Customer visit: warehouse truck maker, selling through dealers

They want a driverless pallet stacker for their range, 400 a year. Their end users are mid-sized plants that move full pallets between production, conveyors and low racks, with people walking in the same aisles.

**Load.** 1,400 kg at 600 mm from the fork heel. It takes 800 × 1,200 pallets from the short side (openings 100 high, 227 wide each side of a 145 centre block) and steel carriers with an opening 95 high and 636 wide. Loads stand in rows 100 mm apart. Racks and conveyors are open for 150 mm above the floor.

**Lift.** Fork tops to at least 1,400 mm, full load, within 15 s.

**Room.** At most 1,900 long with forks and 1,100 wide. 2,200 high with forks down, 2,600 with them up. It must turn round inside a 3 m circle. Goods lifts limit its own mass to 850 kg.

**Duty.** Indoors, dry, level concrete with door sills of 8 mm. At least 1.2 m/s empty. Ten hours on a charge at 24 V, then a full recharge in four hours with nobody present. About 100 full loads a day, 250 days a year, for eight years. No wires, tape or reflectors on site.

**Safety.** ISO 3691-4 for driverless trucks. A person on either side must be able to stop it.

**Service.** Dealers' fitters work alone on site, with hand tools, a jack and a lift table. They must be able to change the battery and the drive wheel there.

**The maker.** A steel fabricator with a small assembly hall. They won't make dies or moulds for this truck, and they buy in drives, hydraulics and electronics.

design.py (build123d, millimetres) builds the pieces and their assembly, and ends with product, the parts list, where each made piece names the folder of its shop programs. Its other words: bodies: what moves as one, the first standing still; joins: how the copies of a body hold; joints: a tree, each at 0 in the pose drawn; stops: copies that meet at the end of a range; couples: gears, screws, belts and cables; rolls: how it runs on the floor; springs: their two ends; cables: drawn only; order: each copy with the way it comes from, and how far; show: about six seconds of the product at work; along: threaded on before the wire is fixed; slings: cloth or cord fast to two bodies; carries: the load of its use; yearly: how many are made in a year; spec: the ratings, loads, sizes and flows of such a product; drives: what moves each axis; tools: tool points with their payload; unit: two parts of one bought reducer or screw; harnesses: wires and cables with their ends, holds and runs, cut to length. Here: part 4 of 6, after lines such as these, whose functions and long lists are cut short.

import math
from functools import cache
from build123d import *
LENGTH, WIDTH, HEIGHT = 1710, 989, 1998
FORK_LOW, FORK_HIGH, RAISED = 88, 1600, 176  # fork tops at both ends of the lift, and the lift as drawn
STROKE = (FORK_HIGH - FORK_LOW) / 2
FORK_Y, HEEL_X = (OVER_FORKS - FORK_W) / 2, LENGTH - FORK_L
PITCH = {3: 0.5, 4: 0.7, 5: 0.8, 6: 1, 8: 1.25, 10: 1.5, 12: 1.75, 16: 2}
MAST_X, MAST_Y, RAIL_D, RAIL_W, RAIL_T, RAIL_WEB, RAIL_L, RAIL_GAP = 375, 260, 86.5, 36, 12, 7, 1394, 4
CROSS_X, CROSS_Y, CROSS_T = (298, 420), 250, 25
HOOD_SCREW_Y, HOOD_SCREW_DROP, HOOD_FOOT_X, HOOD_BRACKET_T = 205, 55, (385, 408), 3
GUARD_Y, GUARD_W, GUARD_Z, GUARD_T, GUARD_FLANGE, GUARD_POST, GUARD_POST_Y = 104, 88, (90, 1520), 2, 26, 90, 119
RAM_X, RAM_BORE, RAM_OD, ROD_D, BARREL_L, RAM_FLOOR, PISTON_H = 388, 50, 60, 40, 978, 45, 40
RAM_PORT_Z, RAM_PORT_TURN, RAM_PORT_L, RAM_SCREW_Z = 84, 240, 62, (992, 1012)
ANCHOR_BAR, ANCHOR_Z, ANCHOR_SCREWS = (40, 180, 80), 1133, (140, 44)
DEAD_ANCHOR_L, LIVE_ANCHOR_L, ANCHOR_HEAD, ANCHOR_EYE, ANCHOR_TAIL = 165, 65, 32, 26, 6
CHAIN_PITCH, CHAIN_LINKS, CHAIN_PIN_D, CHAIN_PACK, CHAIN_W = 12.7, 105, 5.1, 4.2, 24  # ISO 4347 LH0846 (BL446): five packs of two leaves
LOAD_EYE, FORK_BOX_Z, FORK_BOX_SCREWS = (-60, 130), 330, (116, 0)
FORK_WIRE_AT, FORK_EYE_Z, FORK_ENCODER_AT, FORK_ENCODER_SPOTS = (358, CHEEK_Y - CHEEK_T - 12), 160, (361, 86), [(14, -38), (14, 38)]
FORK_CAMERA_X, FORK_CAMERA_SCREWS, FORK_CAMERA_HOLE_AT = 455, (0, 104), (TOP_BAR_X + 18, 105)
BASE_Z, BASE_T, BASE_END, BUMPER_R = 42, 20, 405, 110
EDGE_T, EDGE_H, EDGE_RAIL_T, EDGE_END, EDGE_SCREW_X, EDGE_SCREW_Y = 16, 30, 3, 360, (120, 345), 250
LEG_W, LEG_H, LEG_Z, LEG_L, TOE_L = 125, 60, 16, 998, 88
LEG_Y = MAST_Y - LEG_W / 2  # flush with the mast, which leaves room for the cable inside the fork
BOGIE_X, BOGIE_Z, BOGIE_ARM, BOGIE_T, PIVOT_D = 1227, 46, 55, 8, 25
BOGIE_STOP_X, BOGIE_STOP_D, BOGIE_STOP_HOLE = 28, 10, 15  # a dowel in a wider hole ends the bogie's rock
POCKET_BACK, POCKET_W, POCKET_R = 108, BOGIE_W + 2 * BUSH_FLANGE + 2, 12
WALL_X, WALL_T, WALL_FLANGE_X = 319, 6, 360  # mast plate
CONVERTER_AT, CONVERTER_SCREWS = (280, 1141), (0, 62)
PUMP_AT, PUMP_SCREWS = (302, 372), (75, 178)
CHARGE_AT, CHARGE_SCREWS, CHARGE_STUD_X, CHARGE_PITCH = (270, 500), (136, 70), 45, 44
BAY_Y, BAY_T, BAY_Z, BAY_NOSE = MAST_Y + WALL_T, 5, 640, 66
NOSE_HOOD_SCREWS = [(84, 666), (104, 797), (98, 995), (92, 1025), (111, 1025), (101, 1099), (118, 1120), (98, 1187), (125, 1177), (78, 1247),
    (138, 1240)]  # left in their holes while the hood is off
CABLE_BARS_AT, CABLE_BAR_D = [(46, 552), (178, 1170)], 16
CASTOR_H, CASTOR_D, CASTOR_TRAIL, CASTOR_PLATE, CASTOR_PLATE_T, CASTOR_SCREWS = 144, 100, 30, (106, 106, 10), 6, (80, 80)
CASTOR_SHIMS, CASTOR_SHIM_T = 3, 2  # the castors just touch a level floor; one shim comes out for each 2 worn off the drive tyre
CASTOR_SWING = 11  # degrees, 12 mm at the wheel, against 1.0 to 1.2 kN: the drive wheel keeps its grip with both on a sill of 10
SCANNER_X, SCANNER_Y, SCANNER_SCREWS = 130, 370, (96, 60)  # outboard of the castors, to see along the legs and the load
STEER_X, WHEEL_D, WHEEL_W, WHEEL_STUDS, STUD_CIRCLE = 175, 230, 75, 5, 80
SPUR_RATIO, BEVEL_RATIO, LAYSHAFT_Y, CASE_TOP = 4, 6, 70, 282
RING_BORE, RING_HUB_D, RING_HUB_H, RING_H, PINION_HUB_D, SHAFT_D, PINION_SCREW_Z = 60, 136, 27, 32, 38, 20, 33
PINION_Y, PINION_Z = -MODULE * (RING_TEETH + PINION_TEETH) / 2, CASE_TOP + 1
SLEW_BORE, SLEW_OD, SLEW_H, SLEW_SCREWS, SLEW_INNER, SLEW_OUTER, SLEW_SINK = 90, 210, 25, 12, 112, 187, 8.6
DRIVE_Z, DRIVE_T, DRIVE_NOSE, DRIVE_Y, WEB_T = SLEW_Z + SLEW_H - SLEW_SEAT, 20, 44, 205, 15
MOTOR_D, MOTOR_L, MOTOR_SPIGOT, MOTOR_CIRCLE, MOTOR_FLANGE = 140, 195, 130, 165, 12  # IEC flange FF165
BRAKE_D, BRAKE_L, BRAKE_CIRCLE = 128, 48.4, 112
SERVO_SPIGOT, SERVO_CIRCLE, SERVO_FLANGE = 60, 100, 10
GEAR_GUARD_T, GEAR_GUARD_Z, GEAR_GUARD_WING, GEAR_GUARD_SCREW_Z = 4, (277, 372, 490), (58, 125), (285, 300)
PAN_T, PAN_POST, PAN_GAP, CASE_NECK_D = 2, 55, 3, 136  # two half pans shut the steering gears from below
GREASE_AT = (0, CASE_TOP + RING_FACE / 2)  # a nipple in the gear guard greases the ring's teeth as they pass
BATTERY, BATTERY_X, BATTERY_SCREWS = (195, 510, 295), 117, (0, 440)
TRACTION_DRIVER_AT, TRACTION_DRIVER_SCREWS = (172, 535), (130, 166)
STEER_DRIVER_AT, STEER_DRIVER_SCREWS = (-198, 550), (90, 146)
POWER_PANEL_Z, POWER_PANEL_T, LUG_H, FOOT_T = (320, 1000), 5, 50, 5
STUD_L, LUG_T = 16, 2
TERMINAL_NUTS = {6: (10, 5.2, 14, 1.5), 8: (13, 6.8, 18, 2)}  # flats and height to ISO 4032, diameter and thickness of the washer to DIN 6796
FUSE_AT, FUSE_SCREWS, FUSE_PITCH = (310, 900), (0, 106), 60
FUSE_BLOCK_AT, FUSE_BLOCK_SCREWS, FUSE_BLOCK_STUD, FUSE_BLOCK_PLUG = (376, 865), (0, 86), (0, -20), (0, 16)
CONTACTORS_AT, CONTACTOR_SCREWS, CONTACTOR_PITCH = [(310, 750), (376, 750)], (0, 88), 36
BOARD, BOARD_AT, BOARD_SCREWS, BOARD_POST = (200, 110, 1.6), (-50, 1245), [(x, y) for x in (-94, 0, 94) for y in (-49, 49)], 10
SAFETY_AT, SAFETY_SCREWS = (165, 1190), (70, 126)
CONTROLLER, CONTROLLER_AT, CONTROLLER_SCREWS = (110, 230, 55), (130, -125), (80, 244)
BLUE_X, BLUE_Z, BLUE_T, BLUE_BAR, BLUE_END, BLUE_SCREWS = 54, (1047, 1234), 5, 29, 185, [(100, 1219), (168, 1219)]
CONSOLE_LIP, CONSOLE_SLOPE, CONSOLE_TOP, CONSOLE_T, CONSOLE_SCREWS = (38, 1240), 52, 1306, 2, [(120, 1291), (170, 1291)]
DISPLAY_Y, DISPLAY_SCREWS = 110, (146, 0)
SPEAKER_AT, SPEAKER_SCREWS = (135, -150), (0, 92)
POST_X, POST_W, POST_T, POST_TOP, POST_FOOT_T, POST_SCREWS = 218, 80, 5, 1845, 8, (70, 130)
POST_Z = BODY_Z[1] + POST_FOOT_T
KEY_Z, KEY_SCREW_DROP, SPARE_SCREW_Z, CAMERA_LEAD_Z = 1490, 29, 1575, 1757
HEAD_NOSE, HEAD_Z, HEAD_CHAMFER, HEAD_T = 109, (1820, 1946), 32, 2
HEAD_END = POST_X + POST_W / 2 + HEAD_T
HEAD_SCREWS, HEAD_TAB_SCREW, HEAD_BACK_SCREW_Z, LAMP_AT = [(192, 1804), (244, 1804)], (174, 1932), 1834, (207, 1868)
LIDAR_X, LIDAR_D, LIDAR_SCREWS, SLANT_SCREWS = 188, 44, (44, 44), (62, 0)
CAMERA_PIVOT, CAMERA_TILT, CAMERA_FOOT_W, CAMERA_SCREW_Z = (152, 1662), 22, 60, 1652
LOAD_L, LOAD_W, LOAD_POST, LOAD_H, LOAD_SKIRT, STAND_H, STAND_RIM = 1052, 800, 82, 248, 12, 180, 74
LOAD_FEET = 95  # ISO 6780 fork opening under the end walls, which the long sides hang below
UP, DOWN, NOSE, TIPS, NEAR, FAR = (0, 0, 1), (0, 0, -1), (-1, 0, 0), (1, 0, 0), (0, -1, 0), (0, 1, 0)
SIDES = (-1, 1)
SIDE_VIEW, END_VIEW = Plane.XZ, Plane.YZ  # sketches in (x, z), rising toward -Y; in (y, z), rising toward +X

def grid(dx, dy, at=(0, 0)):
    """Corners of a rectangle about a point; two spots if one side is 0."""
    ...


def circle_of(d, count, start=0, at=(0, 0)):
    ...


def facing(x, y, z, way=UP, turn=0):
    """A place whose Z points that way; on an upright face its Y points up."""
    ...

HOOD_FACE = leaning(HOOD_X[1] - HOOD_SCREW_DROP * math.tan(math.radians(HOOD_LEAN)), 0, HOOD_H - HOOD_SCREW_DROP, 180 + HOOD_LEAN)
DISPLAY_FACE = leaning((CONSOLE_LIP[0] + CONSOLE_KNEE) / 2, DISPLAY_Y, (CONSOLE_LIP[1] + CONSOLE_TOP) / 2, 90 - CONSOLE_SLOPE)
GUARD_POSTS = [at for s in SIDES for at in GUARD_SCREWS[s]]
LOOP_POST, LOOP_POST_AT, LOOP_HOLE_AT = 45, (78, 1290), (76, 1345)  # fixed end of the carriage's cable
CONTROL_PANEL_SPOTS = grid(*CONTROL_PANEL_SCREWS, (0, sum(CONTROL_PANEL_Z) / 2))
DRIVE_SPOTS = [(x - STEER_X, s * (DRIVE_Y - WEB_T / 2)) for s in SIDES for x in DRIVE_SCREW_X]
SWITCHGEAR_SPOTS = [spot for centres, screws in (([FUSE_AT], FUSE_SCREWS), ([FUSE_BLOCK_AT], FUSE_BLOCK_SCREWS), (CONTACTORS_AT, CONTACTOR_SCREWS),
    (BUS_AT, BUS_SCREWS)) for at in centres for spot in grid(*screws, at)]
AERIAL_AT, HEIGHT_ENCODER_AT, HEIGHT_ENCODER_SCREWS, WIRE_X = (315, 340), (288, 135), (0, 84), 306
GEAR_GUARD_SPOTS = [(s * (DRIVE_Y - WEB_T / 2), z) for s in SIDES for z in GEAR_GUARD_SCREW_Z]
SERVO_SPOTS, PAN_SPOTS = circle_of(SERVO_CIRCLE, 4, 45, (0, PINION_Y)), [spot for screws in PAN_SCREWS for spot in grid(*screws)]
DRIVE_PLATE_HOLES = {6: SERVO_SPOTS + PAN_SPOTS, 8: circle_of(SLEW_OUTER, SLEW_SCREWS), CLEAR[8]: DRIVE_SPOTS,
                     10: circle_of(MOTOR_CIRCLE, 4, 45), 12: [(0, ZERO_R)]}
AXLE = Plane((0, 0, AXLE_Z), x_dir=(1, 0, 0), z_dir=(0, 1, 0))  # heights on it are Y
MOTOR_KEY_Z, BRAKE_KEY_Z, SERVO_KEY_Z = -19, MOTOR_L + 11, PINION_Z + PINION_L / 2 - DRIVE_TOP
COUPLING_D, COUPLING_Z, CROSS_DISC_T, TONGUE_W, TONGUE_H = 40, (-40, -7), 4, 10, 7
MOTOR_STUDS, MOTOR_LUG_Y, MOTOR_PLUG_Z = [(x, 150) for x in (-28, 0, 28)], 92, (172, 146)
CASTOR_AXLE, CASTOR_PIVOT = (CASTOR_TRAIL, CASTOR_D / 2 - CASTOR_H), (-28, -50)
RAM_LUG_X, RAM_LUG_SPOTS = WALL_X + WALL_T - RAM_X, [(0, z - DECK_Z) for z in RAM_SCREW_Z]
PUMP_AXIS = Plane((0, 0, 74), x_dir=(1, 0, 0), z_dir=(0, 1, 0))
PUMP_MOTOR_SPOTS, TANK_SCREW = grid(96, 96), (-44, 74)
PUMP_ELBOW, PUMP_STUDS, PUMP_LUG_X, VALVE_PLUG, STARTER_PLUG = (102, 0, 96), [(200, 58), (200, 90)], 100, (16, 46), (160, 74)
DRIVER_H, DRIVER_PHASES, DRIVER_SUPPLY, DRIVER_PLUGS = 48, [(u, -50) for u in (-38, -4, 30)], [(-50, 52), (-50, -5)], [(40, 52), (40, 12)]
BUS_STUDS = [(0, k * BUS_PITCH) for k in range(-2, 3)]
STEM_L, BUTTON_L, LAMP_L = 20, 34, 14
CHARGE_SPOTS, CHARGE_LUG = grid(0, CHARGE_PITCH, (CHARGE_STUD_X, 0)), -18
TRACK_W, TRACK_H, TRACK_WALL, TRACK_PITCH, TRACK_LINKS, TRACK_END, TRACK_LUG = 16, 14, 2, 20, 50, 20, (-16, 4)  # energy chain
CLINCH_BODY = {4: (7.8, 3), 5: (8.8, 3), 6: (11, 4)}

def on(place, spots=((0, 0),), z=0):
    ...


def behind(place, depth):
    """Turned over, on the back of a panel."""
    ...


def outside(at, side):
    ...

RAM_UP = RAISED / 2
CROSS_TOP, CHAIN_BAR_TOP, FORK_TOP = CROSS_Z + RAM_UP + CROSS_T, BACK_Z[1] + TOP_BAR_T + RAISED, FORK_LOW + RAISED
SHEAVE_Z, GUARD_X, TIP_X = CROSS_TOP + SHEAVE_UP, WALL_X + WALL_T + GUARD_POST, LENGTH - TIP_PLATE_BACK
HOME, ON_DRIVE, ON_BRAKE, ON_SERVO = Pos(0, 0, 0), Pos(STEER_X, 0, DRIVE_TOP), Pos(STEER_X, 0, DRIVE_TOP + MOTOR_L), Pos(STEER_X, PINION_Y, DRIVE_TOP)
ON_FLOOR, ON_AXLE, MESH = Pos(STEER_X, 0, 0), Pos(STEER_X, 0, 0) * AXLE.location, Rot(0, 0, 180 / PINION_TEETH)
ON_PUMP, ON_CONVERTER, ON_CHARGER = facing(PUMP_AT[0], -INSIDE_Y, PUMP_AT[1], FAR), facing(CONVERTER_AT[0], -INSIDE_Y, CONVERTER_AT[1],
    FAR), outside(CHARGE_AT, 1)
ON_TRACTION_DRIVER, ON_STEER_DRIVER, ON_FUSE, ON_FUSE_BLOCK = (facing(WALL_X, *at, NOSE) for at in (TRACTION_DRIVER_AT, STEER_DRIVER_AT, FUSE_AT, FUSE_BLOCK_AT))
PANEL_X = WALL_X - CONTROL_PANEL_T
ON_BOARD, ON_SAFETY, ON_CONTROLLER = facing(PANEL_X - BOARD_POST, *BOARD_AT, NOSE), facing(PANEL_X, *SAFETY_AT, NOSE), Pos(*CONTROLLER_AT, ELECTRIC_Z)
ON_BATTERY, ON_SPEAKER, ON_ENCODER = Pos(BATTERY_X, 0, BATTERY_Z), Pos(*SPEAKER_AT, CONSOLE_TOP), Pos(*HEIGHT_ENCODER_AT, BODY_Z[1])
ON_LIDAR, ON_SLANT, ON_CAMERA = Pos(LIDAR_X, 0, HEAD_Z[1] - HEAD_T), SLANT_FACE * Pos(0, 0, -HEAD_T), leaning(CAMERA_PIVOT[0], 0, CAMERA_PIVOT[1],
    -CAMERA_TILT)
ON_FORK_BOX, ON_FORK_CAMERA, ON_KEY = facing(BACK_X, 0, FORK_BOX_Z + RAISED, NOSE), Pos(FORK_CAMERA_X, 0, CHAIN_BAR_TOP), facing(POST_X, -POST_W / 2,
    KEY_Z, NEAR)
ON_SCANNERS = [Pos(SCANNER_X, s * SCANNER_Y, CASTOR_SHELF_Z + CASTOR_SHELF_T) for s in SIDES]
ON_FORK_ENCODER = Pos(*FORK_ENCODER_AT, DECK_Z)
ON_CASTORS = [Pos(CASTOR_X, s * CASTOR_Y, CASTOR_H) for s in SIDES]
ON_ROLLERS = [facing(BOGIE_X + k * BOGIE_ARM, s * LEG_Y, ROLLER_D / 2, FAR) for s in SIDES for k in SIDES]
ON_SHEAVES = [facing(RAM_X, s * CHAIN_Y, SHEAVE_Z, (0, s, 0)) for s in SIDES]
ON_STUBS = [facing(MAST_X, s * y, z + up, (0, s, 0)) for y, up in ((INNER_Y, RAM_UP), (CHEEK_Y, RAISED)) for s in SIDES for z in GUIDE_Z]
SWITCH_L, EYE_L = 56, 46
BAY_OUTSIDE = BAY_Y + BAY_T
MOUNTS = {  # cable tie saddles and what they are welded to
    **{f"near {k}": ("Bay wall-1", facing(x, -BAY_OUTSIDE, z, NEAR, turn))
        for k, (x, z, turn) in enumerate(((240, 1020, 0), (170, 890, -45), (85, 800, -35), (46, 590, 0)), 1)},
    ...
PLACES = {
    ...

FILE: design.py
    "Drive plate screw": on(ON_DRIVE, DRIVE_SPOTS),
    "Motor screw": on(ON_DRIVE, DRIVE_PLATE_HOLES[10], MOTOR_FLANGE),
    "Brake screw": on(ON_BRAKE, circle_of(BRAKE_CIRCLE, 3), BRAKE_L),
    "Servo screw": on(ON_DRIVE, SERVO_SPOTS, SERVO_FLANGE),
    "Pinion set screw": [Pos(STEER_X, PINION_Y, PINION_Z) * MESH * facing(0, -SHAFT_D / 2 - 7.99, PINION_SCREW_Z, NEAR)],
    "Coupling set screw": [ON_DRIVE * facing(0, -SHAFT_D / 2 - 7.99, MOTOR_KEY_Z, NEAR)],
    "Bogie stop": [facing(BOGIE_X + BOGIE_STOP_X, s * LEG_Y - LEG_W / 2, BOGIE_Z, FAR) for s in SIDES],
    "Pivot set screw": [Pos(BOGIE_X, s * LEG_Y + (LEG_W + POCKET_W) / 4, BOGIE_Z + PIVOT_D / 2 + 15.97) for s in SIDES],
    "Rod set screw": [facing(RAM_X + 12.4 + 16, 0, CROSS_TOP - CROSS_T / 2, TIPS)],
    "Castor screw": [behind(q, CASTOR_PLATE_T) for p in ON_CASTORS for q in on(p, grid(*CASTOR_SCREWS))],
    "Ram screw": [facing(WALL_X, 0, z, NOSE) for z in RAM_SCREW_Z],
    "Anchor bar screw": on(facing(WALL_X, 0, ANCHOR_Z, NOSE), grid(*ANCHOR_SCREWS)),
    "Pump screw": [outside(at, -1) for at in grid(*PUMP_SCREWS, PUMP_AT)],
    "Pump motor screw": on(ON_PUMP * PUMP_AXIS.location, PUMP_MOTOR_SPOTS, 43),
    "Tank screw": [ON_PUMP * facing(s * 49, *TANK_SCREW, (s, 0, 0)) for s in SIDES],
    "Converter screw": [outside(at, -1) for at in grid(*CONVERTER_SCREWS, CONVERTER_AT)],
    "Battery screw": on(ON_BATTERY, grid(*BATTERY_SCREWS, (-13, 0)), FOOT_T),
    "Driver screw": on(ON_TRACTION_DRIVER, grid(*TRACTION_DRIVER_SCREWS), FOOT_T) + on(ON_STEER_DRIVER, grid(*STEER_DRIVER_SCREWS), FOOT_T),
    "Switchgear screw": [facing(WALL_X - FOOT_T, *at, NOSE) for at in SWITCHGEAR_SPOTS],
    "Safety controller screw": on(ON_SAFETY, grid(*SAFETY_SCREWS), FOOT_T),
    "Controller screw": on(ON_CONTROLLER, grid(*CONTROLLER_SCREWS), FOOT_T),
    "Scanner screw": [q for p in ON_SCANNERS for q in on(p, grid(*SCANNER_SCREWS), FOOT_T)],
    "Encoder screw": on(ON_ENCODER, grid(*HEIGHT_ENCODER_SCREWS), FOOT_T),
    "Fork encoder screw": on(ON_FORK_ENCODER, FORK_ENCODER_SPOTS, FOOT_T),
    "Fork box screw": on(ON_FORK_BOX, grid(*FORK_BOX_SCREWS), FOOT_T),
    "Charging plate screw": on(ON_CHARGER, grid(*CHARGE_SCREWS), FOOT_T),
    "Board screw": on(ON_BOARD, BOARD_SCREWS, BOARD[2]),
    "Control panel screw": [facing(PANEL_X, *at, NOSE) for at in CONTROL_PANEL_SPOTS],
    "Gear guard screw": [facing(DRIVE_NOSE - GEAR_GUARD_T, *at, NOSE) for at in GEAR_GUARD_SPOTS],
    "Grease nipple": [facing(DRIVE_NOSE - GEAR_GUARD_T, *GREASE_AT, NOSE)],
    "Pan screw": [behind(p, DRIVE_T + PAN_POST + PAN_T) for p in on(ON_DRIVE, PAN_SPOTS)],
    "Guard screw": [facing(GUARD_X + GUARD_T, *at, TIPS) for at in GUARD_POSTS],
    "Hood screw": on(Pos(0, 0, CROSS_TOP) * HOOD_FACE, grid(2 * HOOD_SCREW_Y, 0)),
    "Hood bracket screw": [Pos(x, s * HOOD_SCREW_Y, CROSS_TOP + HOOD_BRACKET_T) for s in SIDES for x in HOOD_FOOT_X],
    "Post screw": on(Pos(POST_X, 0, POST_Z), grid(*POST_SCREWS)),
    "Key switch screw": [ON_KEY * Pos(0, -KEY_SCREW_DROP, 2)],
    "Spare screw": [ON_KEY * Pos(0, SPARE_SCREW_Z - KEY_Z, 0)],
    "Head screw": [facing(x, s * (POST_W / 2 + HEAD_T), z, (0, s, 0)) for x, z in HEAD_SCREWS for s in SIDES],
    "Head tab screw": [facing(HEAD_TAB_SCREW[0], s * (POST_W / 2 + HEAD_T), HEAD_TAB_SCREW[1], (0, s, 0)) for s in SIDES]
    + [facing(HEAD_END, 0, HEAD_BACK_SCREW_Z, TIPS)],
    "Camera pivot screw": [facing(CAMERA_PIVOT[0], s * (CAMERA_FOOT_W / 2 + 2), CAMERA_PIVOT[1], (0, s, 0)) for s in SIDES],
    "Camera bracket screw": on(facing(POST_X - POST_W / 2 - 2, 0, CAMERA_SCREW_Z, NOSE), grid(20, 0)),

    "Lidar screw": on(ON_LIDAR, grid(*LIDAR_SCREWS), HEAD_T) + on(ON_SLANT, grid(*SLANT_SCREWS), HEAD_T),
    "Fork camera screw": on(ON_FORK_CAMERA, grid(*FORK_CAMERA_SCREWS), 2),
    "Display screw": on(DISPLAY_FACE, grid(*DISPLAY_SCREWS), FOOT_T),
    "Speaker screw": on(ON_SPEAKER, grid(*SPEAKER_SCREWS), FOOT_T),
    "Console screw": [facing(x, s * (BAY_Y + BAY_T), z, (0, s, 0)) for x, z in CONSOLE_SCREWS for s in SIDES],
    "Nose hood screw": [facing(x, s * BAY_OUTSIDE, z, (0, s, 0)) for x, z in NOSE_HOOD_SCREWS for s in SIDES],
    "Controller guard screw": [facing(x, s * (BAY_Y + BAY_T + BLUE_T), z, (0, s, 0)) for x, z in BLUE_SCREWS for s in SIDES],
    "Cable bar screw": [facing(x, s * BAY_OUTSIDE, z, (0, s, 0)) for x, z in CABLE_BARS_AT for s in SIDES],
    "Edge screw": [facing(x, s * (WIDTH / 2 - EDGE_T + EDGE_RAIL_T), BASE_Z + BASE_T / 2, (0, s, 0)) for x in EDGE_SCREW_X for s in SIDES]
        + on(facing(EDGE_T - EDGE_RAIL_T, 0, BASE_Z + BASE_T / 2, NOSE), grid(2 * EDGE_SCREW_Y, 0)),
    "Load box": [Pos(HEEL_X + 1 + LOAD_L / 2, 0, FORK_TOP)],
    "Load stand": [Pos(HEEL_X + 1 + LOAD_L / 2, 0, FORK_TOP + LOAD_H)],
}

# ---------------------------------------------------------------- pieces

S235, S355, DC01, C45, CRMO = "mild steel S235", "structural steel S355", "steel DC01", "steel C45", "alloy steel 42CrMo4"
GEARBOX = "wheel gearbox 24:1, spur and bevel stages, taper roller hub, 1000 kg"
WHEEL = "drive wheel 230 x 75, polyurethane on cast iron, five studs"
SLEWING = "slewing bearing 90 x 210 x 25, crossed rollers, both rings counterbored, sealed, static 76.8 kN"
MOTOR = "traction motor 24 V 1500 W 3000 rpm, 4.8 N m, with an encoder for its driver and a safe sine encoder"
BRAKE = "spring-applied brake 16 N m, 24 V, bore 20, 128 x 48.4"
SERVO = "steering servo motor 24 V 400 W with a safe two-channel absolute multi-turn encoder and planetary gearbox 50:1"
CASTOR = "heavy balance castor with a sprung swing arm, 100 x 40 polyurethane, 400 kg"
ROLLER = "load roller 80 x 70, polyurethane on steel, 600 kg"
MAST_PROFILE = f"U mast profile size 0 for combined rollers of 62, 86.5 x 36, web 7, hot-rolled, yield 430 MPa, cut length {RAIL_L}"
FILLER = "MAG filler wire ISO 14341-A G 46 4 M21 4Si1"
GUIDE = "combined mast roller bearing 62 x 30 with side roller"
SHEAVE_ROLLERS = "sealed full-complement cylindrical roller bearing SL04 5005, 25 x 47 x 30, static 65 kN"
RAM = "single-acting hydraulic cylinder 50/40 x 756 with burst valve and rod-side breather, 200 bar"
PUMP = "hydraulic power unit 24 V 2200 W, 7 L/min, 180 bar relief, check and proportional lowering valve, 2.6 L tank"
P_CLIP = "P-clip 18 mm, band 15 wide, rubber-lined steel, M6"
STOP = "emergency stop button 22 mm, 42 mm head, yellow collar, twist release, 2 NC, M12 socket"
RESET = "lit push button 22 mm, blue, 1 NO, 24 V, M12 socket"
KEY_SWITCH = "key switch 22 mm with a fixing lug, 1 NO, 24 V"
CHARGER = "charging contact plate, 2 poles, 100 A"
TRACK = f"energy chain 12 x 10 inside, bend radius 48, {TRACK_LINKS} links of {TRACK_PITCH}, with clamping end brackets"
CENTRE = [(0, 0)]


def made(material, finish="#2b2c2e paint"):
    return {"material": material, "finish": finish}


def bought(name, material, finish, grams, threads=(), **more):
    return {"bought": name, "material": material, "finish": finish, "grams": grams, **({"threads": threads} if threads else {}), **more}


def tapped(d, spots, face, depth, plane=Plane.XY, pitch=None, male=False):
    return [{"male": male, "d": d, "pitch": pitch or PITCH[d], "from": plane.from_local_coords((u, v, face)),
        "to": plane.from_local_coords((u, v, face + depth))} for u, v in spots]


def standoff(d, length, stud, material, grams):
    return bought(f"male-female hexagon standoff M{d} x {length}", material, material, grams,
        tapped(d, CENTRE, 0, -stud, male=True) + tapped(d, CENTRE, length, -2 * d))


def terminals(spots, face, plane=Plane.XY):
    return tapped(8, spots, face, STUD_L, plane, male=True)


def terminal_nut(d, grams):
    _, high, washer, t = TERMINAL_NUTS[d]
    return bought(f"combination nut M{d}, class 8, with a captive conical spring washer {washer} x {t} to DIN 6796", "steel", "zinc steel", grams,
        tapped(d, CENTRE, t, high))


def clinch_nut(d, sheet=2):
    return bought(f"knurled self-clinching nut M{d} for {sheet} mm sheet", "steel", "zinc steel", 1 + (d > 5),
        tapped(d, CENTRE, -2, 2 + CLINCH_BODY[d][1]))


THIN_NUT = bought("sensor nut M12 x 1", "brass", "nickel", 4, tapped(12, CENTRE, 0, 4, pitch=1))
PIECES = {
    "Base plate": made(S355),
    "Leg": made(S355),
    "Leg toe": made(S355),
    "Mast rail": bought(MAST_PROFILE, "structural steel 18MnNb6", "#2b2c2e paint", 14260),  # coated with its weldment, tracks masked
    "Mast plate": made(S235),
    "Near side plate": made(S355),
    "Far side plate": made(S355),
    "Nose wall": made(S235),
    "Drive web": made(S355),
    "Castor shelf": made(S355),
    "Bay wall": made(S235),
    "Battery shelf": made(S235),
    "Electrical shelf": made(S235),
    "Power panel": made(S235),
    "Top plate": made(S355),
    "Cable bar": made(S235, "black paint"),
    "Type plate": made("aluminium 5052-H32", "aluminium"),
    "Number plate": made("aluminium 5052-H32", "aluminium"),
    "Control panel": made(S235, "zinc steel"),
    "Distribution board": made("FR4", "green plastic"),
    "Controller guard": made(S235, "#0a84d8 paint"),
    "Console": made(DC01),
    "Castor shim": made("galvanised steel DX51D", "zinc steel"),
    "Bogie plate": made(S355, "zinc steel"),
    "Roller axle": made(C45, "blackened steel"),
    "Bogie pivot": made(C45, "blackened steel"),
    "Drive plate": made(S355),
    "Gear guard": made(S355, "black paint"),
    "Gear pan": made(S355, "black paint"),
    "Ring gear": made(C45, "blackened steel"),
    "Steering pinion": made(CRMO, "blackened steel"),
    "Roller stub": made(S355),
    "Mast tie": made(S355),
    "Crosshead": made(S355),
    "Sheave block": made(S355),
    "Sheave pin": made(CRMO, "blackened steel"),
    "Sheave": made(C45, "blackened steel"),
    "Anchor bar": made(S355),
    "Mast hood": made(DC01, "#9a9ea4 paint"),
    "Hood bracket": made(DC01, "zinc steel"),
    "Vented guard": made(S355, "#6e6a64 paint"),
    "Plain guard": made(S355, "#6e6a64 paint"),
    "Fork": made(S355),
    "Fork nose": made(S355),
    "Fork rib": made(S355),
    "Tip plate": made(S355),
    "Heel bar": made(S355),
    "Carriage plate": made(S355),
    "Carriage cheek": made(S355),
    "Carriage rib": made(S355),
    "Heel gusset": made(S355),
    "Chain bar": made(S355),
    "Post": made(S235),
    "Post foot": made(S355),
    "Head shell": made(DC01),
    "Head cover": made(DC01),
    "Camera bracket": made(DC01, "black paint"),
    "Fork conduit": made(S235),
    "Hose lug": made(S235),
    "Fork weld": bought(f"{FILLER}, as laid in three runs", S355, "#2b2c2e paint", 54),
    "Rib weld": bought(f"{FILLER}, as laid in one run", S355, "#2b2c2e paint", 3.3),
    "Gear case": bought(GEARBOX, "cast iron", "black paint", 11500, tapped(8, circle_of(SLEW_INNER, SLEW_SCREWS), CASE_TOP, -14)),
    "Wheel hub": bought(GEARBOX, "steel", "steel", 3200, tapped(12, circle_of(STUD_CIRCLE, WHEEL_STUDS), -20, -19, AXLE, male=True)),
    "Layshaft": bought(GEARBOX, "steel", "steel", 1550),
    "Input pinion": bought(GEARBOX, "steel", "steel", 480),
    "Coupling cross": bought("Oldham cross 40, oil-filled bronze, 40 N m, 0.5 offset", "sintered bronze", "bronze", 70),
    "Coupling hub": bought("Oldham hub 40, bore 20 with keyway", "steel", "blackened steel", 235,
        tapped(6, [(0, MOTOR_KEY_Z)], COUPLING_D / 2, (SHAFT_D - COUPLING_D) / 2, SIDE_VIEW)),
    "Hub bearing": bought(GEARBOX, "bearing steel", "ground steel", 230),
    "Hub seal": bought(GEARBOX, "rubber NBR", "black rubber", 30),
    "Layshaft bearing": bought(GEARBOX, "bearing steel", "ground steel", 100),
    "Input bearing": bought(GEARBOX, "bearing steel", "ground steel", 30),
    "Wheel rim": bought(WHEEL, "cast iron", "grey paint", 3800),
    "Drive tyre": bought(WHEEL, "polyurethane", "#3a3028 plastic", 1400),
    "Wheel nut": bought("serrated flange nut M12, class 8, zinc plated, DIN 6923", "steel", "zinc steel", 22, tapped(12, CENTRE, 0, 12)),
    "Slewing outer ring": bought(SLEWING, "bearing steel", "ground steel", 3040),
    "Slewing inner ring": bought(SLEWING, "bearing steel", "ground steel", 1860),
    "Traction stator": bought(MOTOR, "steel", "black paint", 11000,
        tapped(6, circle_of(BRAKE_CIRCLE, 3), MOTOR_L, -14) + tapped(6, MOTOR_STUDS, -MOTOR_LUG_Y, -12, SIDE_VIEW, male=True)),
    "Traction rotor": bought(MOTOR, "steel", "steel", 4400),
    "Brake body": bought(BRAKE, "steel", "zinc steel", 1720),
    "Brake armature": bought(BRAKE, "steel", "grey steel", 630),
    "Brake disc": bought(BRAKE, "steel", "blackened steel", 255),
    "Steering motor": bought(SERVO, "aluminium", "black paint", 3200),
    "Steering shaft": bought(SERVO, "steel", "steel", 800),
    "Key": bought("drive key 6 x 6 x 20 with round ends", C45, "steel", 5),
    "Pinion key": bought("drive key 6 x 6 x 36 with round ends", C45, "steel", 10),
    "Castor plate": bought(CASTOR, "steel", "black paint", 880),
    "Castor fork": bought(CASTOR, "steel", "black paint", 1250),
    "Castor arm": bought(CASTOR, "steel", "black paint", 650),
    "Castor spring": bought("compression spring, wire 7, outer 40, free length 80, 5 active coils, ground ends, 136 N/mm", "spring steel", "blackened steel", 210),
    "Castor wheel": bought(CASTOR, "cast iron", "#3a3028 plastic", 950),
    "Roller core": bought(ROLLER, "steel", "steel", 620),
    "Roller tyre": bought(ROLLER, "polyurethane", "#6b665c plastic", 200),
    "Roller bearing inner ring": {"bought": "BEARING 6204"},
    "Roller bearing outer ring": {"bought": "BEARING 6204"},
    "Roller shim": bought("support washer DIN 988 20 x 28 x 2", "steel", "steel", 5),
    "Bogie bush": bought("flanged composite bush 25 x 28 x 11.5, flange 35", "steel", "grey steel", 15),
    "Sheave bearing inner ring": bought(SHEAVE_ROLLERS, "bearing steel", "ground steel", 90),
    "Sheave bearing outer ring": bought(SHEAVE_ROLLERS, "bearing steel", "ground steel", 150),
    "Sheave shim": bought("support washer 25 x 33 x 2", "steel", "steel", 6),
    "Circlip": bought("shaft circlip DIN 471 25 x 1.2, groove 23.9 x 1.3", "spring steel", "blackened steel", 2, flexible=True),
    "Guide hub": bought(GUIDE, "bearing steel", "steel", 180),
    "Guide roller": bought(GUIDE, "bearing steel", "steel", 240),
    "Guide shim": bought("shim ring DIN 988 30 x 42 x 1", "steel", "steel", 5),
    "Ram barrel": bought(RAM, "steel", "black paint", 8600, tapped(8, RAM_LUG_SPOTS, RAM_LUG_X, 18, END_VIEW)),
    "Ram rod": bought(RAM, "steel, hard chromed", "chrome", 13800),
    "Pump manifold": bought(PUMP, "aluminium", "aluminium", 5200,
        tapped(8, grid(*PUMP_SCREWS), 0, 10) + tapped(6, PUMP_MOTOR_SPOTS, 35, -15, PUMP_AXIS)
        + [t for s in SIDES for t in tapped(6, [TANK_SCREW], s * 45, -s * 13, END_VIEW)]),
    "Pump motor": bought(PUMP, "steel", "black paint", 9500, terminals(PUMP_STUDS, PUMP_LUG_X, END_VIEW)),
    "Oil tank": bought(PUMP, "HDPE", "white plastic", 2400),
    "Hose clip": bought(P_CLIP, "zinc steel", "zinc steel", 12.4),
    "Hose clip liner": bought(P_CLIP, "rubber", "black rubber", 2.5),
    "Hose clip screw": {"bought": "ISO4762 M6x8"},
    "Mast chain anchor": bought("anchor bolt M16 x 165 for leaf chain BL446", CRMO, "blackened steel", 290,
        tapped(16, CENTRE, 0, -DEAD_ANCHOR_L, male=True)),
    "Carriage chain anchor": bought("anchor bolt M16 x 65 for leaf chain BL446", CRMO, "blackened steel", 195,
        tapped(16, CENTRE, 0, -LIVE_ANCHOR_L, male=True)),
    "Anchor nut": {"bought": "ISO4032 M16"},
    "Anchor lock nut": {"bought": "ISO4035 M16"},
    "Anchor spring pin": bought("slotted retaining pin 4 x 24 to ISO 8752", "spring steel", "blackened steel", 1.4),
    "Leaf chain end": bought(f"leaf chain BL446, {CHAIN_LINKS} pitches, breaking load 44 kN: one of its two ends", "alloy steel", "blackened steel", 90),
    "Chain pin": bought("connecting pin for leaf chain BL446, with head and cross hole", "hardened steel", "blackened steel", 5),
    "Chain spring pin": bought("slotted retaining pin 1.5 x 10 to ISO 8752", "spring steel", "blackened steel", 0.1),
    "Battery": bought("LiFePO4 battery 24 V 210 Ah in a steel case, with BMS protection, thermistors, CAN and an output switch on a key loop", "steel",
        "black paint", 58000),
    "Traction driver": bought("AC traction driver 24 V, 80 A rated, 200 A peak, CANopen, pre-charge, two-channel safe stop SS1", "aluminium", "black plastic", 1600,
        terminals(DRIVER_PHASES + DRIVER_SUPPLY, DRIVER_H + 8)),
    "Steering driver": bought("servo driver 24 V, 20 A rated, 50 A peak, CANopen, fused, two-channel safe stop SS1", "aluminium", "black paint", 700),
    "Main fuse": bought("fuse 160 A 48 V in its holder", "PBT-GF30", "black plastic", 180, terminals(grid(0, FUSE_PITCH), LUG_H)),
    "Contactor": bought("DC contactor 200 A with a mirror contact, suppressed coil 24 V 12 W", "PBT-GF30", "black plastic", 480,
        terminals(grid(0, CONTACTOR_PITCH), LUG_H)),
    "Bus bar": bought("insulated bus bar 250 A, 5 studs M8", "PBT-GF30", "black plastic", 380, terminals(BUS_STUDS, LUG_H)),
    "Fuse block": bought("covered fuse block with an M8 feed stud and three slow fuses, 20, 15 and 5 A, 58 V", "PBT-GF30", "black plastic", 150,
        terminals([FUSE_BLOCK_STUD], LUG_H)),
    "Terminal nut": terminal_nut(8, 8),  # tightened to 9 N m
    "Charging nut": terminal_nut(8, 8),
    "Phase nut": terminal_nut(6, 4),  # tightened to 4.5 N m
    "Terminal cap": bought("push-on insulating cap for an M8 terminal", "rubber EPDM", "black rubber", 2.5),
    "Phase cap": bought("push-on insulating cap for an M6 terminal", "rubber EPDM", "black rubber", 1.5),
    "Converter": bought("isolated DC/DC converter 24 V to 24 V, 240 W", "aluminium", "black paint", 650, tapped(6, grid(*CONVERTER_SCREWS), 0, 12)),
    "Controller": bought("navigation controller 24 V 45 W with Wi-Fi, Ethernet and CANopen, each port's supply limited to 1 A", "aluminium", "#14284a paint", 1700),
    "Safety controller": bought("two-channel safety controller 24 V 8 W with speed and angle monitor, cross-monitored outputs 6 A, test pulses 0.1 A, separate feed for its sensor ports", "PC", "yellow plastic", 420),
    "Safety scanner": bought("safety lidar 275 degrees, 24 V 4 W", "aluminium", "black plastic", 670),
    "Navigation lidar": bought("navigation lidar 360 degrees, 24 V 6 W", "aluminium", "#2c2d30 plastic", 280, tapped(4, grid(*LIDAR_SCREWS), 0, -8)),
    "Obstacle lidar": bought("solid-state 3D lidar 24 V 5 W", "aluminium", "black plastic", 130, tapped(4, grid(*SLANT_SCREWS), 0, -8)),
    "Depth camera": bought("depth camera 24 V 6 W", "aluminium", "#c4c6dc paint", 320,
        [t for s in SIDES for t in tapped(5, CENTRE, s * CAMERA_FOOT_W / 2, -s * 10, END_VIEW)]),
    "Fork camera": bought("pallet camera 24 V 3 W", "aluminium", "#b03a1c paint", 90),
    "Fork box": bought("sensor hub with five M12 ports, 24 V 1 W", "PBT-GF30", "black plastic", 190),
    "Proximity switch": bought("inductive proximity switch M12, flush, 4 mm, 24 V PNP", "brass", "nickel", 35,
        tapped(12, CENTRE, 0, SWITCH_L - 4, pitch=1, male=True)),
    "Travel height switch": bought("fail-safe inductive switch M12, 4 mm, 24 V, two pulse-tested OSSD outputs, PL d", "stainless steel", "stainless steel", 40,
        tapped(12, CENTRE, 0, SWITCH_L - 4, pitch=1, male=True)),
    "Photo sensor": bought("photoelectric sensor M12, 24 V PNP", "brass", "nickel", 30, tapped(12, CENTRE, 0, EYE_L - 4, pitch=1, male=True)),
    "Sensor nut": THIN_NUT,
    "Height encoder": bought("draw-wire encoder 1 m, CANopen, 24 V 1 W", "aluminium", "black plastic", 300),
    "Fork encoder": bought("absolute draw-wire encoder 2 m with a deflection pulley, CANopen, 24 V 1 W", "aluminium", "black plastic", 320),
    "Wire eye": bought("draw-wire end fitting M6", "steel", "steel", 10, tapped(6, CENTRE, 0, -10, male=True)),
    "Display": bought("touch display 5 inch, 24 V 4 W", "PC", "black plastic", 220),
    "Speaker": bought("voice alarm horn 24 V 10 W", "ABS", "black plastic", 260),
    "Aerial": bought("Wi-Fi puck aerial, M12 stud", "ABS", "black plastic", 30, tapped(12, CENTRE, 0, -STEM_L, pitch=1, male=True)),
    "Marker lamp": bought("amber LED side marker 24 V 1 W", "PC", "#e09a30 plastic", 15, tapped(12, CENTRE, 0, -STEM_L, pitch=1, male=True)),
    "Stem nut": THIN_NUT,
    "Stop button body": bought(STOP, "PA6", "#f4b01c plastic", 35, tapped(22, CENTRE, 0, -18, pitch=1.5, male=True)),
    "Stop button head": bought(STOP, "PA6", "#e8502c plastic", 15),
    "Reset button body": bought(RESET, "PA6", "#14549c plastic", 28, tapped(22, CENTRE, 0, -18, pitch=1.5, male=True)),
    "Reset button cap": bought(RESET, "PC", "#b8d0ec plastic", 3),
    "Status lamp": bought("green LED status lamp 58 mm, 24 V 2 W", "PC", "#5cf0c8 plastic", 45, tapped(22, CENTRE, 0, -LAMP_L, pitch=1.5, male=True)),
    "Panel nut": bought("panel nut M22 x 1.5", "PA6", "black plastic", 2, tapped(22, CENTRE, 0, 5, pitch=1.5)),
    "Key bezel": bought(KEY_SWITCH, "zinc", "chrome", 60),
    "Key barrel": bought(KEY_SWITCH, "PA6", "black plastic", 5),
    "Service socket": bought("M12 bulkhead socket with dust cap, M16 x 1.5", "PA6", "black plastic", 12,
        tapped(16, CENTRE, 0, -12, pitch=1.5, male=True)),
    "Socket nut": bought("panel nut M16 x 1.5", "brass", "nickel", 3, tapped(16, CENTRE, 0, 3, pitch=1.5)),
    "Window trim": bought("rubber edge trim for a 5 mm panel, 560 long", "rubber", "black rubber", 16),
    "Web trim": bought("rubber edge trim for a 15 mm plate, 515 long", "rubber", "black rubber", 28),
    "Hose trim": bought("rubber edge trim for a 6 mm panel, 235 long", "rubber", "black rubber", 8),
    "Peep frame": bought("oblong rubber grommet 28 x 18, 6 mm panel", "silicone", "white plastic", 3),
    "Loop grommet": bought("rubber grommet for a 25 mm hole, 6 mm panel", "rubber", "black rubber", 3),
    "Battery grommet": bought("self-gripping rubber grommet strip for a 5 mm panel, 120 long", "rubber", "black rubber", 5),
    "Post grommet": bought("rubber grommet for a 20 mm hole, 5 mm panel", "rubber", "black rubber", 2),
    "Camera grommet": bought("split rubber grommet for a 20 mm hole, 20 mm wall", "rubber", "black rubber", 4),
    "Tie mount": bought("weld-on cable tie saddle 28 x 10 x 2, bare steel", S235, "#2b2c2e paint", 5),
    "Charging plate": bought(CHARGER, "PA6", "black plastic", 110),
    "Charging contact": bought(CHARGER, "copper", "brass", 140, tapped(8, CENTRE, CHARGE_LUG, -STUD_L, male=True)),
    "Edge rail": bought("aluminium C-rail 32 x 7 for a contact edge, bent to the bumper", "aluminium", "#77787c paint", 480),
    "Contact edge": bought("safety contact edge 30 x 13 with a clip-in foot, sealed, 8k2", "rubber EPDM", "black rubber", 480),
    "Battery nut": bought("hexagon weld nut DIN 929 M8", S235, "#2b2c2e paint", 5, tapped(8, CENTRE, -0.9, 6.5)),
    "Hood nut": clinch_nut(6, HOOD_BRACKET_T),
    "Console nut": clinch_nut(5),
    "Head nut": clinch_nut(5),
    "Display nut": clinch_nut(4),
    "Speaker nut": clinch_nut(4),
    "Guard post": standoff(6, GUARD_POST, 6, "steel", 58),
    "Pan post": standoff(6, PAN_POST, 9, "steel", 37),
    "Loop post": standoff(6, LOOP_POST, 6, "steel", 32),
    "Energy chain": bought(TRACK, "PA6", "black plastic", 125),
    "Fixed cable clamp": bought(TRACK, "PA6", "black plastic", 6),
    "Moving cable clamp": bought(TRACK, "PA6", "black plastic", 6),
    "Cable clamp screw": {"bought": "ISO7380 M6x12", "finish": "stainless steel"},
    "Board post": standoff(3, BOARD_POST, 3, "brass", 2),
    "Slewing outer screw": {"bought": "ISO4762 M8x30"},
    "Slewing inner screw": {"bought": "ISO4762 M8x55"},
    "Zero spacer": bought("spacer 6.4 x 10 x 4", "aluminium", "aluminium", 0.5),
    "Zero flag screw": {"bought": "ISO4762 M6x12"},
    "Drive plate screw": {"bought": "ISO4762 M8x35"},
    "Motor screw": {"bought": "ISO4762 M10x25"},
    "Brake screw": {"bought": "ISO4762 M6x60"},
    "Servo screw": {"bought": "ISO4762 M6x25"},
    "Pinion set screw": {"bought": "ISO4026 M6x8"},
    "Coupling set screw": {"bought": "ISO4026 M6x8"},
    "Bogie stop": bought("pull dowel ISO 8735 10 x 24, M6 puller thread", "hardened steel", "blackened steel", 12),
    "Pivot set screw": {"bought": "ISO4026 M8x16"},
    "Rod set screw": {"bought": "ISO4026 M8x16"},
    "Castor screw": {"bought": "ISO4762 M8x20"},
    "Ram screw": {"bought": "ISO4762 M8x20"},
    "Anchor bar screw": {"bought": "ISO4762 M12x25"},
    "Pump screw": {"bought": "ISO7380 M8x16", "finish": "stainless steel"},
    "Pump motor screw": {"bought": "ISO4762 M6x20"},
    "Tank screw": {"bought": "ISO4762 M6x16"},
    "Converter screw": {"bought": "ISO7380 M6x16", "finish": "stainless steel"},
    "Battery screw": {"bought": "ISO4762 M8x16"},
    "Driver screw": {"bought": "ISO4762 M5x10"},
    "Switchgear screw": {"bought": "ISO4762 M5x10"},
    "Safety controller screw": {"bought": "ISO4762 M3x8"},
    "Controller screw": {"bought": "ISO4762 M5x10"},
    "Scanner screw": {"bought": "ISO4762 M5x12"},
    "Encoder screw": {"bought": "ISO4762 M5x12"},
    "Fork encoder screw": {"bought": "ISO4762 M5x12"},
    "Fork box screw": {"bought": "ISO4762 M5x12"},
    "Charging plate screw": {"bought": "ISO7380 M5x10", "finish": "stainless steel"},
    "Board screw": {"bought": "ISO4762 M3x6"},
    "Control panel screw": {"bought": "ISO7380 M6x10", "finish": "stainless steel"},
    "Gear guard screw": {"bought": "ISO7380 M5x10", "finish": "stainless steel"},
    "Grease nipple": bought("cone-headed grease nipple M6 with a short thread", "steel", "zinc steel", 3, tapped(6, CENTRE, 0, -5, male=True)),
    "Pan screw": {"bought": "ISO7380 M6x10", "finish": "stainless steel"},
    "Guard screw": {"bought": "ISO7380 M6x10", "finish": "stainless steel"},
    "Hood screw": {"bought": "ISO7380 M6x10", "finish": "stainless steel"},
    "Hood bracket screw": {"bought": "ISO7380 M6x16", "finish": "stainless steel"},
    "Post screw": {"bought": "ISO4762 M8x16"},
    "Key switch screw": {"bought": "ISO7380 M5x8", "finish": "stainless steel"},
    "Spare screw": {"bought": "ISO7380 M5x6", "finish": "stainless steel"},
    "Head screw": {"bought": "ISO7380 M5x8", "finish": "stainless steel"},
    "Head tab screw": {"bought": "ISO7380 M5x8", "finish": "stainless steel"},
    "Camera pivot screw": {"bought": "ISO7380 M5x10", "finish": "stainless steel"},
    "Camera bracket screw": {"bought": "ISO7380 M5x8", "finish": "stainless steel"},
    "Lidar screw": {"bought": "ISO7380 M4x8", "finish": "stainless steel"},
    "Fork camera screw": {"bought": "ISO7380 M4x8", "finish": "stainless steel"},
    "Display screw": {"bought": "ISO7380 M4x12", "finish": "stainless steel"},
    "Speaker screw": {"bought": "ISO7380 M4x12", "finish": "stainless steel"},
    "Console screw": {"bought": "ISO7380 M5x12", "finish": "stainless steel"},
    "Nose hood screw": {"bought": "ISO7380 M5x6", "finish": "stainless steel"},
    "Controller guard screw": {"bought": "ISO7380 M5x10", "finish": "stainless steel"},
    "Cable bar screw": {"bought": "ISO7380 M6x16", "finish": "stainless steel"},
    "Edge screw": {"bought": "ISO7380 M5x12", "finish": "stainless steel"},
    "Load box": bought("steel load carrier 1050 x 800 x 325", "steel", "#ffc20e paint", 48000, prop=True),
    "Load stand": bought("steel stacking pallet 1050 x 800 x 180", "steel", "#ffc20e paint", 27000, prop=True),
}
for piece, entry in PIECES.items():
    if "bought" not in entry:
        entry["folder"] = piece.lower().replace(" ", "_")


# ---------------------------------------------------------------- bodies and joins

def copies(*names):
    """"Leg" stands for all its copies, "Leg-1" for one, ("Leg", 1, 2) for those."""
    found = []
    for name in names:
        if isinstance(name, tuple):
            found += [f"{name[0]}-{k}" for k in name[1:]]
        else:
            found += [f"{name}-{k + 1}" for k in range(len(PLACES[name]))] if name in PLACES else [name]
    return found


def joined(how, first, *others):
    return [[first, other, how] for other in copies(*others)]


def hinge(name, body, place, axis, **more):
    return {"name": name, "type": "hinge", "on": body, "moves": name, "at": place.position, "axis": axis, **more}


BODIES = {
    "frame": ["Base plate-1"],
    "steering": copies("Gear case", "Hub bearing", "Hub seal", "Layshaft bearing", "Input bearing", "Ring gear", "Slewing inner ring",
        "Slewing inner screw", "Zero spacer", "Zero flag screw"),
    "steering pinion": copies("Steering pinion", "Steering shaft", "Pinion key", "Pinion set screw"),
    "traction": copies("Wheel hub", "Wheel rim", "Drive tyre", "Wheel nut"),
    "layshaft": copies("Layshaft"),
    "traction rotor": copies("Traction rotor", "Input pinion", "Coupling cross", "Coupling hub", "Coupling set screw", "Brake disc", "Key"),
    "ram": copies(("Mast rail", 3, 4), "Crosshead", "Mast tie", ("Roller stub", 1, 2, 3, 4), ("Guide hub", 1, 2, 3, 4), "Sheave block", "Sheave pin",
        ("Guide shim", 1, 2, 3, 4), "Sheave bearing inner ring",
                  "Sheave shim", "Circlip", "Ram rod", "Rod set screw", "Mast hood", "Hood bracket", "Hood nut", "Hood screw", "Hood bracket screw",
                  "Wire eye-1"),
    "carriage": copies("Carriage plate", "Heel bar", "Heel gusset", "Carriage cheek", "Carriage rib", "Chain bar", "Fork", "Fork nose", "Fork rib", "Tip plate",
        "Fork weld", "Rib weld", "Fork conduit",
        ("Roller stub", 5, 6, 7, 8), ("Guide shim", 5, 6, 7, 8), ("Leaf chain end", 3, 4), ("Chain pin", 3, 4), ("Chain spring pin", 3, 4),
        ("Anchor lock nut", 7, 8), ("Anchor spring pin", 3, 4), "Wire eye-2",
                       ("Guide hub", 5, 6, 7, 8), "Carriage chain anchor", ("Anchor nut", 3, 4), ("Anchor lock nut", 3, 4), "Photo sensor",
                       ("Sensor nut", 4, 5, 6), "Fork box",
                       "Fork box screw", "Fork camera", "Fork camera screw", "Camera grommet", "Moving cable clamp", "Cable clamp screw-2",
                       ("Tie mount", *[k for k, name in enumerate(MOUNTS, 1) if "fork" in name or "cheek" in name])),
    "load": copies("Load box", "Load stand"),
}
BOGIE_ROCK = math.degrees((BOGIE_STOP_HOLE - BOGIE_STOP_D) / 2 / BOGIE_STOP_X)
LIFT_RANGE, SET_DOWN = [-RAM_UP, STROKE - RAM_UP], LOAD_FEET - FORK_LOW
# Buttons, key, brake armature and contact edge move only inside their units, and the depth camera's tilt is clamped by its pivot screws: no joints
JOINTS = [
    hinge("steering", "frame", ON_DRIVE, UP, range=[-95, 95]),  # the controller's limits: no lead turns with the wheel, so there is no stop
    hinge("steering pinion", "frame", ON_SERVO, UP),
    hinge("traction", "steering", ON_AXLE, FAR),
    hinge("layshaft", "steering", Pos(STEER_X, LAYSHAFT_Y, 220), UP),
    hinge("traction rotor", "steering", ON_DRIVE, UP),
    {"name": "ram", "type": "slide", "on": "frame", "moves": "ram", "at": [RAM_X, 0, CROSS_TOP], "axis": UP, "range": LIFT_RANGE},
    {"name": "carriage", "type": "slide", "on": "ram", "moves": "carriage", "at": [MAST_X, 0, CHAIN_BAR_TOP], "axis": UP, "range": LIFT_RANGE},
    # the load only lies on the forks, which sink clear of it once it stands on the floor
    {"name": "load", "type": "slide", "on": "carriage", "moves": "load", "at": PLACES["Load box"][0].position, "axis": UP, "range": [0, SET_DOWN], "loose": True},
]
# MAG welds, made in a jig before coating. The roots of ribs and forks are welded to the heel bar with full penetration and tested for cracks:
# the ribs first, from both sides; then each fork from outside, its root ground out and sealed from below (70 MPa in the roof at rated load).
# The forks' noses, which carry no load, are butt-welded from both sides; conduits and tie saddles are stitched on; all others are fillets.
# Only the root welds are drawn
JOINS = [
    *joined("weld", "Base plate-1", "Leg", "Mast plate", "Drive web"),
    *joined("weld", "Mast plate-1", ("Mast rail", 1, 2), "Drive web", "Bay wall", "Battery shelf", "Electrical shelf", "Top plate"),
    *joined("weld", "Power panel-1", "Bay wall-2", "Far side plate"),
    *joined("weld", "Crosshead-1", ("Mast rail", 3, 4), "Sheave block"),
    *joined("weld", "Mast tie-1", ("Mast rail", 3, 4)),
    *joined("weld", "Carriage plate-1", "Heel bar", "Heel gusset", "Carriage cheek", "Carriage rib", "Chain bar"),
    *joined("weld", "Chain bar-1", "Carriage cheek", "Carriage rib"),
    *joined("weld", "Heel bar-1", "Fork", "Fork rib", "Fork weld", "Rib weld", "Heel gusset", "Carriage rib"),
    *[[f"Rib weld-{k}", f"Fork rib-{(k + 1) // 2}", "weld"] for k in range(1, 9)],
    *joined("weld", "Post-1", "Post foot"), ["Hose lug-1", "Castor shelf-1", "weld"],
    *joined("press", "Sheave pin-1", "Sheave block", "Sheave bearing inner ring"),
    *joined("snap", "Sheave pin-1", "Circlip"),
    *[[pin, shaft, "press"] for pin, shaft in zip(copies("Anchor spring pin", "Chain spring pin"), copies("Mast chain anchor", "Carriage chain anchor", "Chain pin"))],
    *joined("press", "Console-1", "Console nut", "Display nut", "Speaker nut"),
    *joined("press", "Head shell-1", "Head nut"), ["Steering pinion-1", "Steering shaft-1", "press"],
    *joined("snap", "Mast plate-1", "Loop grommet", "Hose trim"), ["Post grommet-1", "Post-1", "snap"], ["Camera grommet-1", "Chain bar-1", "snap"],
    *[[cap, nut, "press"] for cap, nut in zip(copies("Terminal cap", "Phase cap"), copies("Terminal nut", "Charging nut", "Phase nut"))],
    *[[f"Tie mount-{k}", host, "weld"] for k, (host, _) in enumerate(MOUNTS.values(), 1)],
    ["Type plate-1", "Near side plate-1", "glue"], ["Number plate-1", "Bay wall-1", "glue"], ["Contact edge-1", "Edge rail-1", "snap"],
    ["Load stand-1", "Load box-1", "rests"],
]
for k, side in ((1, "near"), (2, "far")):
    pair, side_plate = (2 * k - 1, 2 * k), f"{side.title()} side plate-1"
    JOINS += [
        *joined("weld", side_plate, f"Mast rail-{k}", f"Castor shelf-{k}", "Nose wall", "Top plate"),
        *joined("weld", f"Bay wall-{k}", "Battery shelf", "Electrical shelf", "Top plate"),
        *joined("weld", f"Leg-{k}", f"Mast rail-{k}", f"Leg toe-{k}"), [f"Castor shelf-{k}", f"Drive web-{k}", "weld"],
        *joined("weld", f"Mast rail-{k + 2}", ("Roller stub", *pair)),
        *joined("weld", f"Carriage cheek-{k}", ("Roller stub", 2 * k + 3, 2 * k + 4)),
        *joined("weld", f"Fork-{k}", ("Fork rib", *pair), f"Fork nose-{k}", f"Fork weld-{k}"), [f"Fork nose-{k}", f"Tip plate-{k}", "weld"],
        [f"Fork conduit-{k}", f"Fork rib-{k + 1}", "weld"],
        [f"Sheave-{k}", f"Sheave bearing outer ring-{k}", "press"],
        *[join for n in pair for join in joined("press", f"Roller axle-{n}", ("Bogie plate", *pair))],
        *[[f"Bogie bush-{n}", f"Bogie plate-{n}", "press"] for n in pair],
        [f"Peep frame-{k}", side_plate, "snap"], *joined("snap", f"Bay wall-{k}", f"Battery grommet-{k}", f"Window trim-{k}"),
        [f"Web trim-{k}", f"Drive web-{k}", "snap"], [f"Bogie stop-{k}", f"Leg-{k}", "press"],
        [f"Hood nut-{k}", f"Hood bracket-{k}", "press"],
    ]
    BODIES[f"{side} sheave"] = [f"Sheave-{k}", f"Sheave bearing outer ring-{k}"]
    BODIES[f"{side} castor"], BODIES[f"{side} castor wheel"] = [f"Castor fork-{k}", f"Castor spring-{k}"], [f"Castor wheel-{k}"]
    BODIES[f"{side} castor arm"] = [f"Castor arm-{k}"]
    four = range(4 * k - 3, 4 * k + 1)
    BODIES[f"{side} bogie"] = copies(("Bogie plate", *pair), ("Bogie bush", *pair), ("Roller axle", *pair), ("Roller bearing inner ring", *four),
        ("Roller shim", *four))
    JOINTS += [
        hinge(f"{side} sheave", "ram", ON_SHEAVES[k - 1], FAR),
        hinge(f"{side} castor", "frame", ON_CASTORS[k - 1], UP),
        hinge(f"{side} castor arm", f"{side} castor", ON_CASTORS[k - 1] * Pos(CASTOR_PIVOT[0], 0, CASTOR_PIVOT[1]), NEAR, range=[0, CASTOR_SWING]),
        hinge(f"{side} castor wheel", f"{side} castor arm", PLACES["Castor wheel"][k - 1], FAR),
        hinge(f"{side} bogie", "frame", PLACES["Bogie pivot"][k - 1], FAR, range=[-BOGIE_ROCK, BOGIE_ROCK]),  # rocks as a roller climbs a step
    ]
for k, place in enumerate(ON_ROLLERS, 1):
    BODIES[f"load roller {k}"] = copies(f"Roller core-{k}", f"Roller tyre-{k}", ("Roller bearing outer ring", 2 * k - 1, 2 * k))
    JOINTS.append(hinge(f"load roller {k}", "near bogie" if k < 3 else "far bogie", place, FAR))
    JOINS += joined("press", f"Roller core-{k}", ("Roller bearing outer ring", 2 * k - 1, 2 * k)) + joined("press", f"Roller axle-{k}",
        ("Roller bearing inner ring", 2 * k - 1, 2 * k))
for k, place in enumerate(ON_STUBS, 1):
    BODIES[f"guide roller {k}"] = [f"Guide roller-{k}"]
    JOINTS.append(hinge(f"guide roller {k}", "ram" if k < 5 else "carriage", place, FAR))
    JOINS.append([f"Guide hub-{k}", f"Roller stub-{k}", "press"])


# ---------------------------------------------------------------- order of assembly

def put(way, travel, *names):
    return {"put": copies(*names), "from": way, "travel": travel}


def first(*names):
    return {"put": copies(*names)}


def lead(names, *path):
    return {"put": copies(*names) if isinstance(names, list) else copies(names), "path": path}


def from_sides(travel, *names, inside=False, count=None):
    """Odd copies go on from the near side and even ones from the far side, or the other way round from inside."""
    return [put(way, travel, *[copy for name in names for copy in copies(name)[k:count:2]])
    for k, way in enumerate((FAR, NEAR) if inside else (NEAR, FAR))]


def group(name, *steps):
    return {"group": name, "steps": list(steps)}


def normal(place, sign=1):
    return Plane(place).z_dir * sign


def tie_mounts(hosts, *way_out):
    """One step for the mounts on each face of these pieces."""
    faces = {}
    for k, (host, place) in enumerate(MOUNTS.values(), 1):
        if host in copies(*hosts):
            faces.setdefault((host, tuple(round(v) for v in normal(place, 8))), []).append(f"Tie mount-{k}")
    return [lead(mounts, off, *way_out) for (_, off), mounts in faces.items()]


def bearing(kind, k):
    return f"{kind} bearing inner ring-{k}", f"{kind} bearing outer ring-{k}"


def load_roller(k):
    return group(f"load roller {k}", first(f"Roller core-{k}", f"Roller tyre-{k}"), put(NEAR, 30, *bearing("Roller", 2 * k - 1)),
        put(FAR, 30, *bearing("Roller", 2 * k)),
                 put(FAR, 100, f"Roller axle-{k}"), put(NEAR, 20, f"Roller shim-{2 * k - 1}"), put(FAR, 20, f"Roller shim-{2 * k}"))


def bogie(k):
    return group(f"bogie {k}", first(f"Bogie plate-{2 * k - 1}"), put(FAR, 30, f"@load roller {2 * k - 1}"), put(FAR, 30, f"@load roller {2 * k}"),
        put(FAR, 30, f"Bogie plate-{2 * k}"),
                 put(NEAR, 20, f"Bogie bush-{2 * k - 1}"), put(FAR, 20, f"Bogie bush-{2 * k}"))


def sheave(k, outward):
    return group(f"sheave {k}", first(f"Sheave-{k}"), put(outward, 40, *bearing("Sheave", k)))


def anchor_nuts(start, way_out):
    """Load nuts, the thin nuts that lock them and the spring pins under a pair of chain anchors."""
    return [lead(("Anchor nut", start, start + 1), (0, 0, -36), way_out), lead(("Anchor lock nut", start + 4, start + 5), (0, 0, -25), way_out),
            *[lead(f"Anchor spring pin-{k}", (0, s * 25, 0), way_out) for k, s in enumerate(SIDES, start)]]


def guide_rollers(start):
    sides = ((NEAR, (start, start + 1)), (FAR, (start + 2, start + 3)))
    return [*[put(way, 20, (name, *pair)) for name in ("Roller stub", "Guide shim") for way, pair in sides],
            *[put(way, 30, f"Guide hub-{k}", f"Guide roller-{k}") for way, pair in sides for k in pair]]


ORDER = [
    # chassis weldment
    first("Base plate"), put(TIPS, 120, "Leg"), put(TIPS, 30, "Leg toe"), put(UP, 50, ("Mast rail", 1, 2)),
    lead("Mast plate", (0, 0, 30), (-400, 0, 0)), put(NOSE, 350, "Drive web"),
    *from_sides(300, "Castor shelf"), put(UP, 30, "Hose lug"), *from_sides(250, "Bay wall"), put(NOSE, 350, "Battery shelf"), put(DOWN, 10, "Battery nut"),
    put(NOSE, 350, "Electrical shelf"), put(FAR, 250, "Power panel"),
    put(UP, 120, "Top plate"), put(NEAR, 250, "Near side plate"), put(FAR, 250, "Far side plate"),
    *tie_mounts(["Bay wall", "Drive web", "Near side plate", "Far side plate"], (0, 0, 80), (-300, 0, 0)), put(NOSE, 100, "Nose wall"),
    # running gear
    *[load_roller(k) for k in range(1, 5)], bogie(1), bogie(2), put(UP, 100, "@bogie 1"), put(UP, 100, "@bogie 2"), *from_sides(140, "Bogie pivot"),
    put(UP, 30, "Pivot set screw"), put(NEAR, 40, "Bogie stop"),
    *[group(f"castor {k}", first(*[f"Castor {part}-{k}" for part in ("plate", "fork", "arm", "wheel")]), put(NOSE, 50, f"Castor spring-{k}")) for k in (1, 2)],
    *[put(DOWN, 170, ("Castor shim", 2 * k + 1, 2 * k + 2)) for k in range(CASTOR_SHIMS)], put(DOWN, 170, "@castor 1"), put(DOWN, 170, "@castor 2"),
    put(DOWN, 170, "Castor screw"),
    *from_sides(40, "Web trim", inside=True), put(NOSE, 20, "Hose trim"),
    put(NOSE, 30, ("Proximity switch", 1, 2), "Travel height switch"), put(NOSE, 60, ("Sensor nut", 1, 2, 7)),

    put(TIPS, 120, "Fork encoder"), put(UP, 50, "Fork encoder screw"),
    # drive unit
    group("ring gear", first("Ring gear"), put(UP, 10, "Zero spacer"), put(UP, 20, "Zero flag screw")),
    group("drive", first("Drive plate"), put(DOWN, 30, "Slewing outer ring", "Slewing inner ring"), put(DOWN, 50, "Slewing outer screw"),
        put(DOWN, 30, "@ring gear"),
          put(DOWN, 80, "Gear case", "Wheel hub", "Layshaft", "Input pinion", "Hub bearing", "Hub seal", "Layshaft bearing", "Input bearing"),
          put(UP, 100, "Slewing inner screw"), put(UP, 60, "Coupling cross"),
          put(NEAR, 180, "Wheel rim", "Drive tyre"), put(NEAR, 40, "Wheel nut"), put(UP, 60, "Proximity switch-3"), put(UP, 30, "Sensor nut-3"),
          put(DOWN, 20, "Pan post"), *from_sides(200, "Gear pan"), put(DOWN, 20, "Pan screw")),
    lead("@drive", (0, 0, 290), (-350, 0, 0)), put(UP, 50, "Drive plate screw"),
    put(NOSE, 330, "Traction driver", "Steering driver"), put(NOSE, 70, "Driver screw"), put(NOSE, 330, "Main fuse", "Fuse block", "Contactor", "Bus bar"),
    put(NOSE, 70, "Switchgear screw"),
    group("traction motor", first("Traction stator", "Traction rotor"), put(TIPS, 20, "Key"), put(DOWN, 40, "Coupling hub"), put(NEAR, 20, "Coupling set screw"),
        put(UP, 40, "Brake body", "Brake armature", "Brake disc"), put(UP, 70, "Brake screw")),
    lead("@traction motor", (0, 0, 56), (-300, 0, 0)), lead("Motor screw", (0, 0, 275), (-280, 0, 0)),
